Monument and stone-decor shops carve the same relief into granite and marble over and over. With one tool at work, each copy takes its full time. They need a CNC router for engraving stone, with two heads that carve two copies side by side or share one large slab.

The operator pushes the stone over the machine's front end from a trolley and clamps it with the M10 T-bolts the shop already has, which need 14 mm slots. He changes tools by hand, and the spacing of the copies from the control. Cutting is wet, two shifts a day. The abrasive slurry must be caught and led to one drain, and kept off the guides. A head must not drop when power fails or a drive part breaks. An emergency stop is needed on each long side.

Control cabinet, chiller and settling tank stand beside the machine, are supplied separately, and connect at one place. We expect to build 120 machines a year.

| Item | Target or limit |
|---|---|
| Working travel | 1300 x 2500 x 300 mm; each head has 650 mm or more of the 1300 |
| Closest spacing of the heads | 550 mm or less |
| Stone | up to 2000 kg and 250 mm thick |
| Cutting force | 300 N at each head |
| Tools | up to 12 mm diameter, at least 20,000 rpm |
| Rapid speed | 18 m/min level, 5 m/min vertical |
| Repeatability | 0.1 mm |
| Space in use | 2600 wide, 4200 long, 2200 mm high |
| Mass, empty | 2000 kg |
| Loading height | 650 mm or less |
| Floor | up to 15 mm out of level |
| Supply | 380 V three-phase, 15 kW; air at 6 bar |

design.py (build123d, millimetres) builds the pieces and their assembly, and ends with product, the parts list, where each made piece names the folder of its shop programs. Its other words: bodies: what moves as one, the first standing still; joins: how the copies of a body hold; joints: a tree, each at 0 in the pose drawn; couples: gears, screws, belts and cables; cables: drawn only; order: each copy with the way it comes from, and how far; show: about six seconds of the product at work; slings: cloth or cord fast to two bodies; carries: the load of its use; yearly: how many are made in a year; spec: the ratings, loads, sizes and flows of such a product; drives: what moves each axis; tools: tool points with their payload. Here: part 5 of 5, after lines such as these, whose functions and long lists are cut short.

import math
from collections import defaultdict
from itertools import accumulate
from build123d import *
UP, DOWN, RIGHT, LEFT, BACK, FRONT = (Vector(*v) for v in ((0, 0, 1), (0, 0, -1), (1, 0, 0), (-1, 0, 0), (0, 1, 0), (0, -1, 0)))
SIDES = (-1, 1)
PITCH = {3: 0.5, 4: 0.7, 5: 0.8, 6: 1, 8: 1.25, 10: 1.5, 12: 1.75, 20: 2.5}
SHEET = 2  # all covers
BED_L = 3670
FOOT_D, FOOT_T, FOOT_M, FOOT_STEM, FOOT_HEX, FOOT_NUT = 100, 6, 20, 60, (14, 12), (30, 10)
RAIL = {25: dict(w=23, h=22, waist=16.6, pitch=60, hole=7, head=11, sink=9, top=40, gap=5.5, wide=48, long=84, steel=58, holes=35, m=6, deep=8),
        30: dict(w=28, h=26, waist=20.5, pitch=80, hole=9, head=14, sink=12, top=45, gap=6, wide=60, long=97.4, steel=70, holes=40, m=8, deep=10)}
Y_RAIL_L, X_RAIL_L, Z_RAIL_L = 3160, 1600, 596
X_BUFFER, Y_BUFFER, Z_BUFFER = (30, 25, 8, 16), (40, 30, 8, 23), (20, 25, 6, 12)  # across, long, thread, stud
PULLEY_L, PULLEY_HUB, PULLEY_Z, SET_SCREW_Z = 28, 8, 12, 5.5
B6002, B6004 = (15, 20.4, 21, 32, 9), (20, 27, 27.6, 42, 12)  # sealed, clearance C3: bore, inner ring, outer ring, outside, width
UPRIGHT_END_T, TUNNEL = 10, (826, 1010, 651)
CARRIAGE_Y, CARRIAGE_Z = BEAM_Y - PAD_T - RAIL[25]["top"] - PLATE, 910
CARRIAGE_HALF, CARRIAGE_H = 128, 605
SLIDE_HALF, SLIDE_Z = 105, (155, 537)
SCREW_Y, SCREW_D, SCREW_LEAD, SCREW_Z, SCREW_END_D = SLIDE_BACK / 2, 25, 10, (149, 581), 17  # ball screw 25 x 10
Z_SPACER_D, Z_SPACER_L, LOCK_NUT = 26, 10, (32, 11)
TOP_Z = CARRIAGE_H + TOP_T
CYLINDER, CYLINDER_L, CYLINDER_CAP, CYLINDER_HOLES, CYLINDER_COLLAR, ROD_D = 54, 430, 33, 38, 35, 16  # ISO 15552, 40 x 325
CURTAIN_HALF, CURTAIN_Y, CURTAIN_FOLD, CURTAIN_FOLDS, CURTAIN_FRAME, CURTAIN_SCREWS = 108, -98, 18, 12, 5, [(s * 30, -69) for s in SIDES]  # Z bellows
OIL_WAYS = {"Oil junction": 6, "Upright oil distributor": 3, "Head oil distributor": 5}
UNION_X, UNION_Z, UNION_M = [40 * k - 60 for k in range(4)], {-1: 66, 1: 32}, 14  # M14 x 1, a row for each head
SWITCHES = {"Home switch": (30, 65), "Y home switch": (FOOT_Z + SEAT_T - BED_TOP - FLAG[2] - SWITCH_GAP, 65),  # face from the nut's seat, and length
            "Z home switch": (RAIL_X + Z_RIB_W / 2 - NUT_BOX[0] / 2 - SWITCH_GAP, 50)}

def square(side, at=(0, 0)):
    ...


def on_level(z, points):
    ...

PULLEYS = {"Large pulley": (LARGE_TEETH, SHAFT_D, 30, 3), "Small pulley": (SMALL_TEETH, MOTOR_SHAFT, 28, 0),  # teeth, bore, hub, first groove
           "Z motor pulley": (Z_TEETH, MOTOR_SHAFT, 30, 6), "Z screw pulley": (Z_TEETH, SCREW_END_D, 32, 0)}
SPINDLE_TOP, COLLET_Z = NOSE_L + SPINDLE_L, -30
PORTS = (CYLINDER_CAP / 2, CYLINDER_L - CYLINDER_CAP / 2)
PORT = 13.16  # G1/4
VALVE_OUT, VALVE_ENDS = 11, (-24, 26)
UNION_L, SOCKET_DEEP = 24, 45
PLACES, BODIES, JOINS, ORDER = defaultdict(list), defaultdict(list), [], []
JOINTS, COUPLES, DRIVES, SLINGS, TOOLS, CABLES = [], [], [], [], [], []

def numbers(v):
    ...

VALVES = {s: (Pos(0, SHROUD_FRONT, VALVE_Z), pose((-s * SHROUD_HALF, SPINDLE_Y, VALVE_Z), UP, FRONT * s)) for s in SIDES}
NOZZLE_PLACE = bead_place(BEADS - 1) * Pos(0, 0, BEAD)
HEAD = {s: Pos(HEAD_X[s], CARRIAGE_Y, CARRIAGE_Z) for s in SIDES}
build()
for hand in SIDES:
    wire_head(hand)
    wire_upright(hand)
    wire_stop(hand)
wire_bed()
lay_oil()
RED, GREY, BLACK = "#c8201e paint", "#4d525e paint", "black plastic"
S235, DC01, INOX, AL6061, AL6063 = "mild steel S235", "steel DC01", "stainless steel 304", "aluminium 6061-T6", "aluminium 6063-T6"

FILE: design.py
MADE = [
    (S235, GREY, "Side beam, Bed end plate, Leg, Sole plate, Y rail pad, Y rack bar, Bellows skid, Y stop post, Switch flag, Cross member, Bearer, Bearer pad, End bar, Ledge, "
                 "Fork cheek, Y chain tray, Connector panel"),
    (S235, RED, "Upright cheek, Upright foot left, Upright foot right, Upright rib, Upright top left, Upright top right, Upright end, Upright rear end, Y drive post, Tow bracket, "
                "Beam, Beam lip, Beam rear lip, X chain tray, Tie bar, Pump plate, X rack bar, X rail pad, Beam pad left, Beam pad right, "
                "Bulkhead, Beam end plate, Stop lug, X switch flag, Chain shelf, Striker, Moving chain arm, Fixed chain arm"),
    (DC01, RED, "End cap left, End cap right, Upright cover left, Upright cover right, Box wrap left, Box wrap right, Box face left, Box face right, "
                "Head wall left, Head wall right, Rear cover, Hood, Hood end, Spindle cover, Spindle cover lid"),
    (S235, "black paint", "Bellows frame"),
    (S235, "zinc steel", "X drive post, Shelf post, Buffer block, Buffer strut, Slide plate, Rod bracket"),
    ("steel C45", "steel", "Pinion shaft, Bearing spacer, Pulley spacer, Screw spacer"),
    (INOX, GREY, "Trough section, Trough middle section, Trough rear section, Trough end, Drain pipe"),
    (INOX, "stainless steel", "Roller sleeve, Seal spacer, Z apron, Z floor"),
    (AL6061, "aluminium", "Table riser, Drive plate, Bearing housing, Carriage plate, Lower support, Upper support, Nut housing, Top plate"),
    (AL6063, "aluminium", "Table strip, Middle strip, Edge strip"),
    ("aluminium A356", "aluminium", "Spindle clamp"),
    ("PVC", "#6c7280 plastic", "Table facing, Middle facing"),
    ("PA6", "#ece8dc plastic", "Roller"),
    ("FR4", "green plastic", "Sensor board"),
]


def thread(male, d, pitch, start, way, length):
    return {"male": male, "d": d, "pitch": pitch, "from": numbers(start), "to": numbers(Vector(start) + way * length)}


def bought(name, material, finish, grams=None, threads=(), **more):
    return {"bought": name, "material": material, "finish": finish, **({"grams": round(grams)} if grams else {}), **({"threads": list(threads)} if threads else {}), **more}


def rail_parts(size, rail_grams, block_grams):
    name, r = f"profile rail and carriage {size}, standard", RAIL[size]
    holes = [thread(False, r["m"], PITCH[r["m"]], p, DOWN, r["deep"]) for p in on_level(r["top"], square(r["holes"]))]
    return (lambda length: bought(name, "steel", "steel", rail_grams * length)), bought(name, "steel", "steel", block_grams, holes)


def pulley_part(name):
    teeth, bore, hub, _ = PULLEYS[name]
    return bought(f"timing pulley HTD 5M, {teeth} teeth, 15 mm belt, bore {bore}, keyway", "aluminium", "aluminium", None, [thread(False, 4, PITCH[4], (hub / 2, 0, SET_SCREW_Z), LEFT, (hub - bore) / 2 - 2.3)])


def switch_part(reach, length):
    return bought(f"inductive proximity switch M12 x 1 x {length}, NPN, normally closed, 24 V, 4 mm on all metals, IP67, with lock nut", "brass", "nickel", 45, [thread(True, 12, 1, (0, 0, 0), DOWN, reach)])


def buffer_part(kind, material, finish, grams, d, length, m, stud):
    return bought(f"{kind} {d} x {length} M{m}, stud {stud} mm", material, finish, grams, [thread(True, m, PITCH[m], (0, 0, 0), DOWN, stud)])


(rail_30, block_30), (rail_25, block_25) = rail_parts(30, 4.47, 880), rail_parts(25, 3.21, 510)
RACK_SET = "helical rack and pinion, module 1.5, 20 teeth, hardened and ground"
STEPPER = "stepper motor NEMA 34 with plug, 118 long, 70 V, 6 A, 8.5 N m"
BALL_SCREW = "ball screw and nut 25 x 10, thread 432 long, 29 kN"
SPINDLE = "water-cooled spindle motor 125 mm, 380 V, 5.5 kW, 24000 rpm, ER25, with thermal protector"
AIR_CYLINDER = "ISO air cylinder 40 x 325, magnetic piston, 754 N at 6 bar"
WATER_HOSE = "jointed coolant hose 1/4 with ball valve and nozzle"
BELLOWS = "folding bellows of PVC-coated cloth, with end frames"
STOP = "latching emergency stop button with its contacts in one body, for a 22 mm panel hole, 24 V, 2 NC"
BOUGHT = {
    **{name: {"bought": f"ISO4762 {name.split()[-1]}"} for name in PLACES if name.startswith("Screw M")},
    **{name: {"bought": f"ISO7380 {name.split()[-1]}", "finish": "zinc steel"} for name in PLACES if name.startswith("Button screw")},
    **{name: {"bought": standard} for name, standard in {
        "Set screw": "ISO4026 M4x5", "Axle bolt": "ISO4017 M8x60", "Axle nut": "ISO7040 M8", "Nut M5": "ISO7040 M5", "Nut M6": "ISO7040 M6", "Foot nut": "ISO4035 M20",
        "Rod nut": "ISO4035 M12x1.25", "Washer M8": "ISO7089 M8", "Dowel": "ISO2338 10x36",
        "Clinch nut M4": "CLINCH M4", "Clinch nut M5": "CLINCH M5", "Outer ring 6002": "BEARING 6002", "Inner ring 6002": "BEARING 6002", "Outer ring 6004": "BEARING 6004", "Inner ring 6004": "BEARING 6004"}.items()},
    "Screw M8x50": {"bought": "ISO4762 M8x50", "material": INOX, "finish": "stainless steel"},
    "O-ring": {"bought": "ORING 14x2.5", "material": "rubber EPDM"},
    **{name: bought("angular-contact ball bearing 7004, 20 x 42 x 12, paired", "steel", "steel") for name in ("Outer ring 7004", "Inner ring 7004")},
    **{name: bought(BELLOWS, "fabric", "#141416 plastic") for name in PLACES if name.startswith("Folding")},
    "Folding bellows, Z slide": bought(BELLOWS + " of steel", "fabric", "#141416 plastic", 450, [thread(False, 5, PITCH[5], p, DOWN, CURTAIN_FRAME) for p in on_level(CARRIAGE_H - SLIDE_Z[1], CURTAIN_SCREWS)]),
    **{name: bought("cable drag chain, with end brackets and strain-relief combs", "PA6-GF30", "#26262a plastic", flexible=True) for name in PLACES if name.startswith("Cable")},
    **{name: pulley_part(name) for name in PULLEYS},
    "Large washer": bought("large washer ISO7093 M6, 18 x 1.6", "steel", "zinc steel"),
    "Board spacer": bought("aluminium round spacer M3 x 8, plain, outside 6", "aluminium", "aluminium"),
    "Key 20": bought("parallel key DIN6885 A 5 x 5 x 20, steel C45", "steel C45", "steel"),
    "Key 16": bought("parallel key DIN6885 A 5 x 5 x 16, steel C45", "steel C45", "steel"),
    "Circlip": bought("shaft circlip DIN 471 20 x 1.2, groove 19 x 1.3", "spring steel", "blackened steel"),
    "Bore circlip": bought("bore circlip DIN 472 32 x 1.2, groove 33.7 x 1.3", "spring steel", "blackened steel"),
    "Lock nut": bought("self-locking bearing lock nut M20 x 1", "steel", "blackened steel", None, [thread(False, B6004[0], 1, (0, 0, 0), UP, LOCK_NUT[1])]),
    "Levelling foot": bought("machine levelling screw M20 x 60 with hexagon top and swivel pad 100, 2500 kg", "steel", "zinc steel", None, [thread(True, FOOT_M, PITCH[FOOT_M], (0, 0, FOOT_T), UP, FOOT_STEM)]),
    **{name: bought("bead of polyurethane sealant", "rubber", "#4d525e plastic") for name in ("Rim sealant", "End sealant")},
    "Cable clip": bought("P-clip for a 5 mm cable, M5", "PA6", BLACK),
    "Drain elbow": bought("PVC drain elbow, 87 degrees, for a 48 mm pipe, with a 54 mm outlet 330 long", "PVC", "#6c7280 plastic"),
    "Z wiper": bought("nitrile rubber strip 20 x 3, 220 long", "rubber", "black rubber"),
    "Oil pump": bought("automatic lubrication pump 24 V 20 W, 1 l tank, with timer, relief valve and level switch", "PC", "#c8c0a0 plastic", 1700),
    "Oil junction": bought("oil junction block, 6 ways, 4 mm tube", "aluminium", "aluminium"),
    **{name: bought(f"metering oil distributor, {OIL_WAYS[name]} ways, 4 mm tube", "aluminium", "aluminium") for name in ("Upright oil distributor", "Head oil distributor")},
    "Oil fitting": bought("push-in fitting M6, 4 mm tube, straight, 10 bar", "brass", "nickel", 8, [thread(True, 6, PITCH[6], (0, 0, 0), DOWN, 5)]),
    "Drip nozzle": bought("oil drip nozzle with M6 stud, 4 mm tube", "brass", "nickel", None, [thread(True, 6, PITCH[6], (0, 0, 0), DOWN, 8)]),
    "X buffer": buffer_part("polyurethane stop buffer, 90 Shore A,", "TPU", "#c8a040 plastic", 38, *X_BUFFER),
    "Y buffer": buffer_part("rubber buffer mount", "rubber", "black rubber", 87, *Y_BUFFER),
    "Z buffer": buffer_part("polyurethane stop buffer, 90 Shore A,", "TPU", "#c8a040 plastic", 16, *Z_BUFFER),
    "Grommet": bought(f"rubber grommet for a 40 mm hole, 40 x 32, {SHEET} mm panel", "rubber", "black rubber", flexible=True),
    "Wall grommet": bought(f"rubber membrane grommet for a 40 mm hole, {UPRIGHT_END_T} mm panel", "rubber", "black rubber", flexible=True),
    "Earth lug": bought("bare ring terminal 4 mm2, M5", "copper, tinned", "tin"),
    "Toothed washer": bought("toothed lock washer DIN 6797 A, M5", "spring steel", "zinc steel"),
    "Y rail": rail_30(Y_RAIL_L), "Y block": block_30, "X rail": rail_25(X_RAIL_L), "Z rail": rail_25(Z_RAIL_L), "X and Z block": block_25,
    "Rack": bought(RACK_SET, "steel C45", "blackened steel"),
    "Pinion": bought(RACK_SET, "steel C45", "steel"),
    "Drive belt": bought("timing belt round-tooth 5 mm, 15 wide, endless, 425 long, 85 teeth", "rubber", "black rubber", flexible=True),
    "Z belt": bought("timing belt round-tooth 5 mm, 15 wide, endless, 375 long, 75 teeth", "rubber", "black rubber", flexible=True),
    "Stepper": bought(STEPPER, "steel", "black paint", 2650), "Stepper rotor": bought(STEPPER, "steel", "steel", 1150),
    "Braked stepper": bought(STEPPER + ", spring brake 24 V", "steel", "black paint", 3850), "Braked stepper rotor": bought(STEPPER + ", spring brake 24 V", "steel", "steel", 1150),
    "Ball screw": bought(BALL_SCREW, "steel", "steel", None, [thread(True, B6004[0], 1, (0, 0, CARRIAGE_H + Z_SPACER_L - 2 - SCREW_Z[0]), UP, LOCK_NUT[1] + 5)]),
    "Ball nut": bought(BALL_SCREW, "steel", "steel", 572),
    "Spindle housing": bought(SPINDLE, INOX, "stainless steel", 7500),
    "Spindle stator": bought(SPINDLE, "electrical steel M270-35A", "copper", 5200),
    "Spindle front bearings": bought(SPINDLE, "bearing steel 100Cr6", "steel", 380),
    "Spindle rear bearings": bought(SPINDLE, "bearing steel 100Cr6", "steel", 260),
    "Spindle shaft": bought(SPINDLE, "alloy steel 42CrMo4", "steel", 3900, [thread(True, 32, 1.5, (0, 0, COLLET_Z), UP, 13)]),
    "Collet clamp": bought("ER25 collet 6 mm with its clamp nut M32 x 1.5", "steel", "blackened steel", None, [thread(False, 32, 1.5, (0, 0, COLLET_Z), UP, 12)]),
    "Engraving bit": bought("diamond engraving bit, 6 mm shank, 30 degrees", "steel", "steel"),
    "Cylinder barrel": bought(AIR_CYLINDER, "aluminium", "aluminium", 1450, [thread(False, 6, 1, p, UP, 16) for p in on_level(0, square(CYLINDER_HOLES))] + [thread(False, PORT, 1.337, (0, -CYLINDER / 2, z), BACK, 10) for z in PORTS]),
    "Cylinder rod": bought(AIR_CYLINDER, "steel", "chrome", 850, [thread(True, 12, 1.25, (0, 0, 0), DOWN, 24)]),
    "Cylinder cap": bought("rubber end cap for a 54 mm square", "rubber", "black rubber"),
    "Air elbow": bought("push-in elbow G1/4, 8 mm tube, swivelling, 10 bar", "brass", "nickel", 20, [thread(True, PORT, 1.337, (0, 0, 0), DOWN, 7)]),
    "Silencer": bought("sintered air silencer G1/4", "brass", "nickel", None, [thread(True, PORT, 1.337, (0, 0, 0), DOWN, 7)]),
    "Water valve": bought(WATER_HOSE, "brass", "nickel"), "Jointed hose": bought(WATER_HOSE, "acetal (POM)", "#23307e plastic"), "Nozzle": bought(WATER_HOSE, "acetal (POM)", "#e04a1c plastic"),
    "Water splitter": bought("push-in Y fitting, 8 mm tube, 10 bar", "acetal (POM)", "#3a4f9a plastic"),
    "Hose union": bought("push-in bulkhead union M14 x 1, 8 mm tube, 10 bar", "brass", "nickel", None, [thread(True, UNION_M, 1, (0, 0, 0), DOWN, UNION_L)]),
    "Union nut": bought("lock nut M14 x 1, 17 across flats, of a bulkhead union", "brass", "nickel", None, [thread(False, UNION_M, 1, (0, 0, 0), UP, 4)]),
    "Heavy socket": bought("heavy-duty connector size 24 B, panel housing with sealed rear hood, 46 pins and earth, 500 V 16 A, IP65", "aluminium", "grey paint", 330),
    **{name: switch_part(*sizes) for name, sizes in SWITCHES.items()},
    "Stop station": bought(STOP, "PA6", "yellow plastic", 30, [thread(True, 22, 1.5, (0, 0, 0), DOWN, 13)]), "Stop button": bought(STOP, "PA6", "red plastic", 14),
    "Stop nut": bought("panel ring M22 x 1.5 of a push button, outside 29", "PA6", BLACK, 4, [thread(False, 22, 1.5, (0, 0, 0), UP, 6)]),
}

product = {
    "name": "Two-head stone engraving router 1325",
    "yearly": 120,
    "pieces": {**{name: {"folder": name.lower().replace(" ", "_"), "material": material, "finish": finish} for material, finish, names in MADE for name in names.split(", ")}, **BOUGHT},
    "bodies": dict(BODIES),
    # Bed, beam and uprights are stress-relieved before their seats are cut, and bed and beam are each milled in one set-up on a gantry mill.
    # Dowels (m6) and the ball screws' journals (k5) are drawn at their nominal sizes
    "joins": JOINS,
    "joints": JOINTS,
    "couples": COUPLES,
    "drives": DRIVES,
    "tools": TOOLS,
    "slings": SLINGS,
    # Supply: 380 V three-phase, by a 32 A breaker, to the cabinet, which stands apart. All lines end at the connector panel, on two 16 A sockets and eight unions.
    # 380 V, 0 to 800 Hz, 12 A: one 7.5 kW inverter for each spindle, by a shielded 4 x 2.5 cable (d 12) whose earth core bonds the spindle and its slide.
    #   Two further cores take the spindle's thermal protector to its inverter.
    # 70 V DC, 20 A, from the cabinet's transformer: six fused stepper drivers of 7.2 A peak, one for each of the 6 A motors Y left, Y right, X left, X right,
    #   Z left and Z right, each by a shielded 5 x 1 cable (d 8) whose fifth core earths the motor's case. The motors run open loop, without encoders.
    # 24 V DC, 5 A: the two Z brakes (0.4 A each, from relay outputs, on two further cores of the Z motor cables); the X and Z home switches and the switch
    #   between the heads (d 4 to a head's sensor board, which fuses them at 0.2 A, and d 5 on to controller inputs); the two Y switches (d 4, straight to
    #   inputs), which pass a flag at each end of the bed. The switches serve as limits too, and a broken lead trips them; downward, Z has only the controller's
    #   limit and its buffers. The oil pump (0.8 A, from a relay output) and its level switch share one cable (d 5).
    # Earth: 4 mm2 (d 4) from the sockets to a screw of its own, with a toothed washer on bare metal, on the bed, on each upright and on each carriage.
    # Stop: a button at each end of the beam (two break contacts, d 5), in series with the one on the cabinet at the loading end, has the controller brake all axes
    #   and stop the spindles. A safety relay, delayed by 0.5 s, then drops the contactor of drivers
    #   and inverters, and with it the brakes' supply, so that the brakes close.
    # Oil (d 4): pump, junction, six metering distributors, and a line to each of the 20 blocks, 2 ball nuts and 4 pinions.
    # Hoses to each head (d 8): coolant feed and return for the spindle's jacket, cutting water for both nozzles, and air under the cylinder's piston, 5 bar
    #   for 528 N. Chiller, pump, flow switch, and the air's relieving regulator, check valve and pressure switch stand with the cabinet.
    "cables": CABLES,
    "order": ORDER,
    "carries": [{"on": [f"Table facing-{k}" for k in range(1, 7)] + ["Middle facing-1"], "newtons": 19600}],
    "show": [
        {"move": {"Y": 1300, "X left": 190, "X right": -315}, "seconds": 1.5},
        {"move": {"Z left": -230, "Z right": -230, "left spindle": 720, "right spindle": 720}, "seconds": 1},
        {"move": {"X left": 440, "X right": -65, "left spindle": 1800, "right spindle": 1800}, "seconds": 1},
        {"move": {"Y": 800, "left spindle": 2880, "right spindle": 2880}, "seconds": 1},
        {"move": {"X left": 190, "X right": -315, "left spindle": 3960, "right spindle": 3960}, "seconds": 1},
        {"move": {"Z left": 0, "Z right": 0, "left spindle": 4320, "right spindle": 4320}, "seconds": 0.8},
        {"move": {"Y": 0, "X left": 0, "X right": 0}, "seconds": 1.2},
    ],
    "spec": {
        "grams": 1500000,
        "size": [None, BED_L, CARRIAGE_Z + TOP_Z + CYLINDER_L],
        "volts": 380,
        "watts": 15000,
        "flows": [{"of": "water", "bar": 1, "in": numbers((valve * Pos(0, -VALVE_OUT, VALVE_ENDS[1] - 2)).position), "out": numbers((valve * NOZZLE_PLACE * Pos(0, 0, 25)).position), "bore": 2.5}
                  for valve in (HEAD[s] * VALVES[s][0] for s in SIDES)],
    },
}
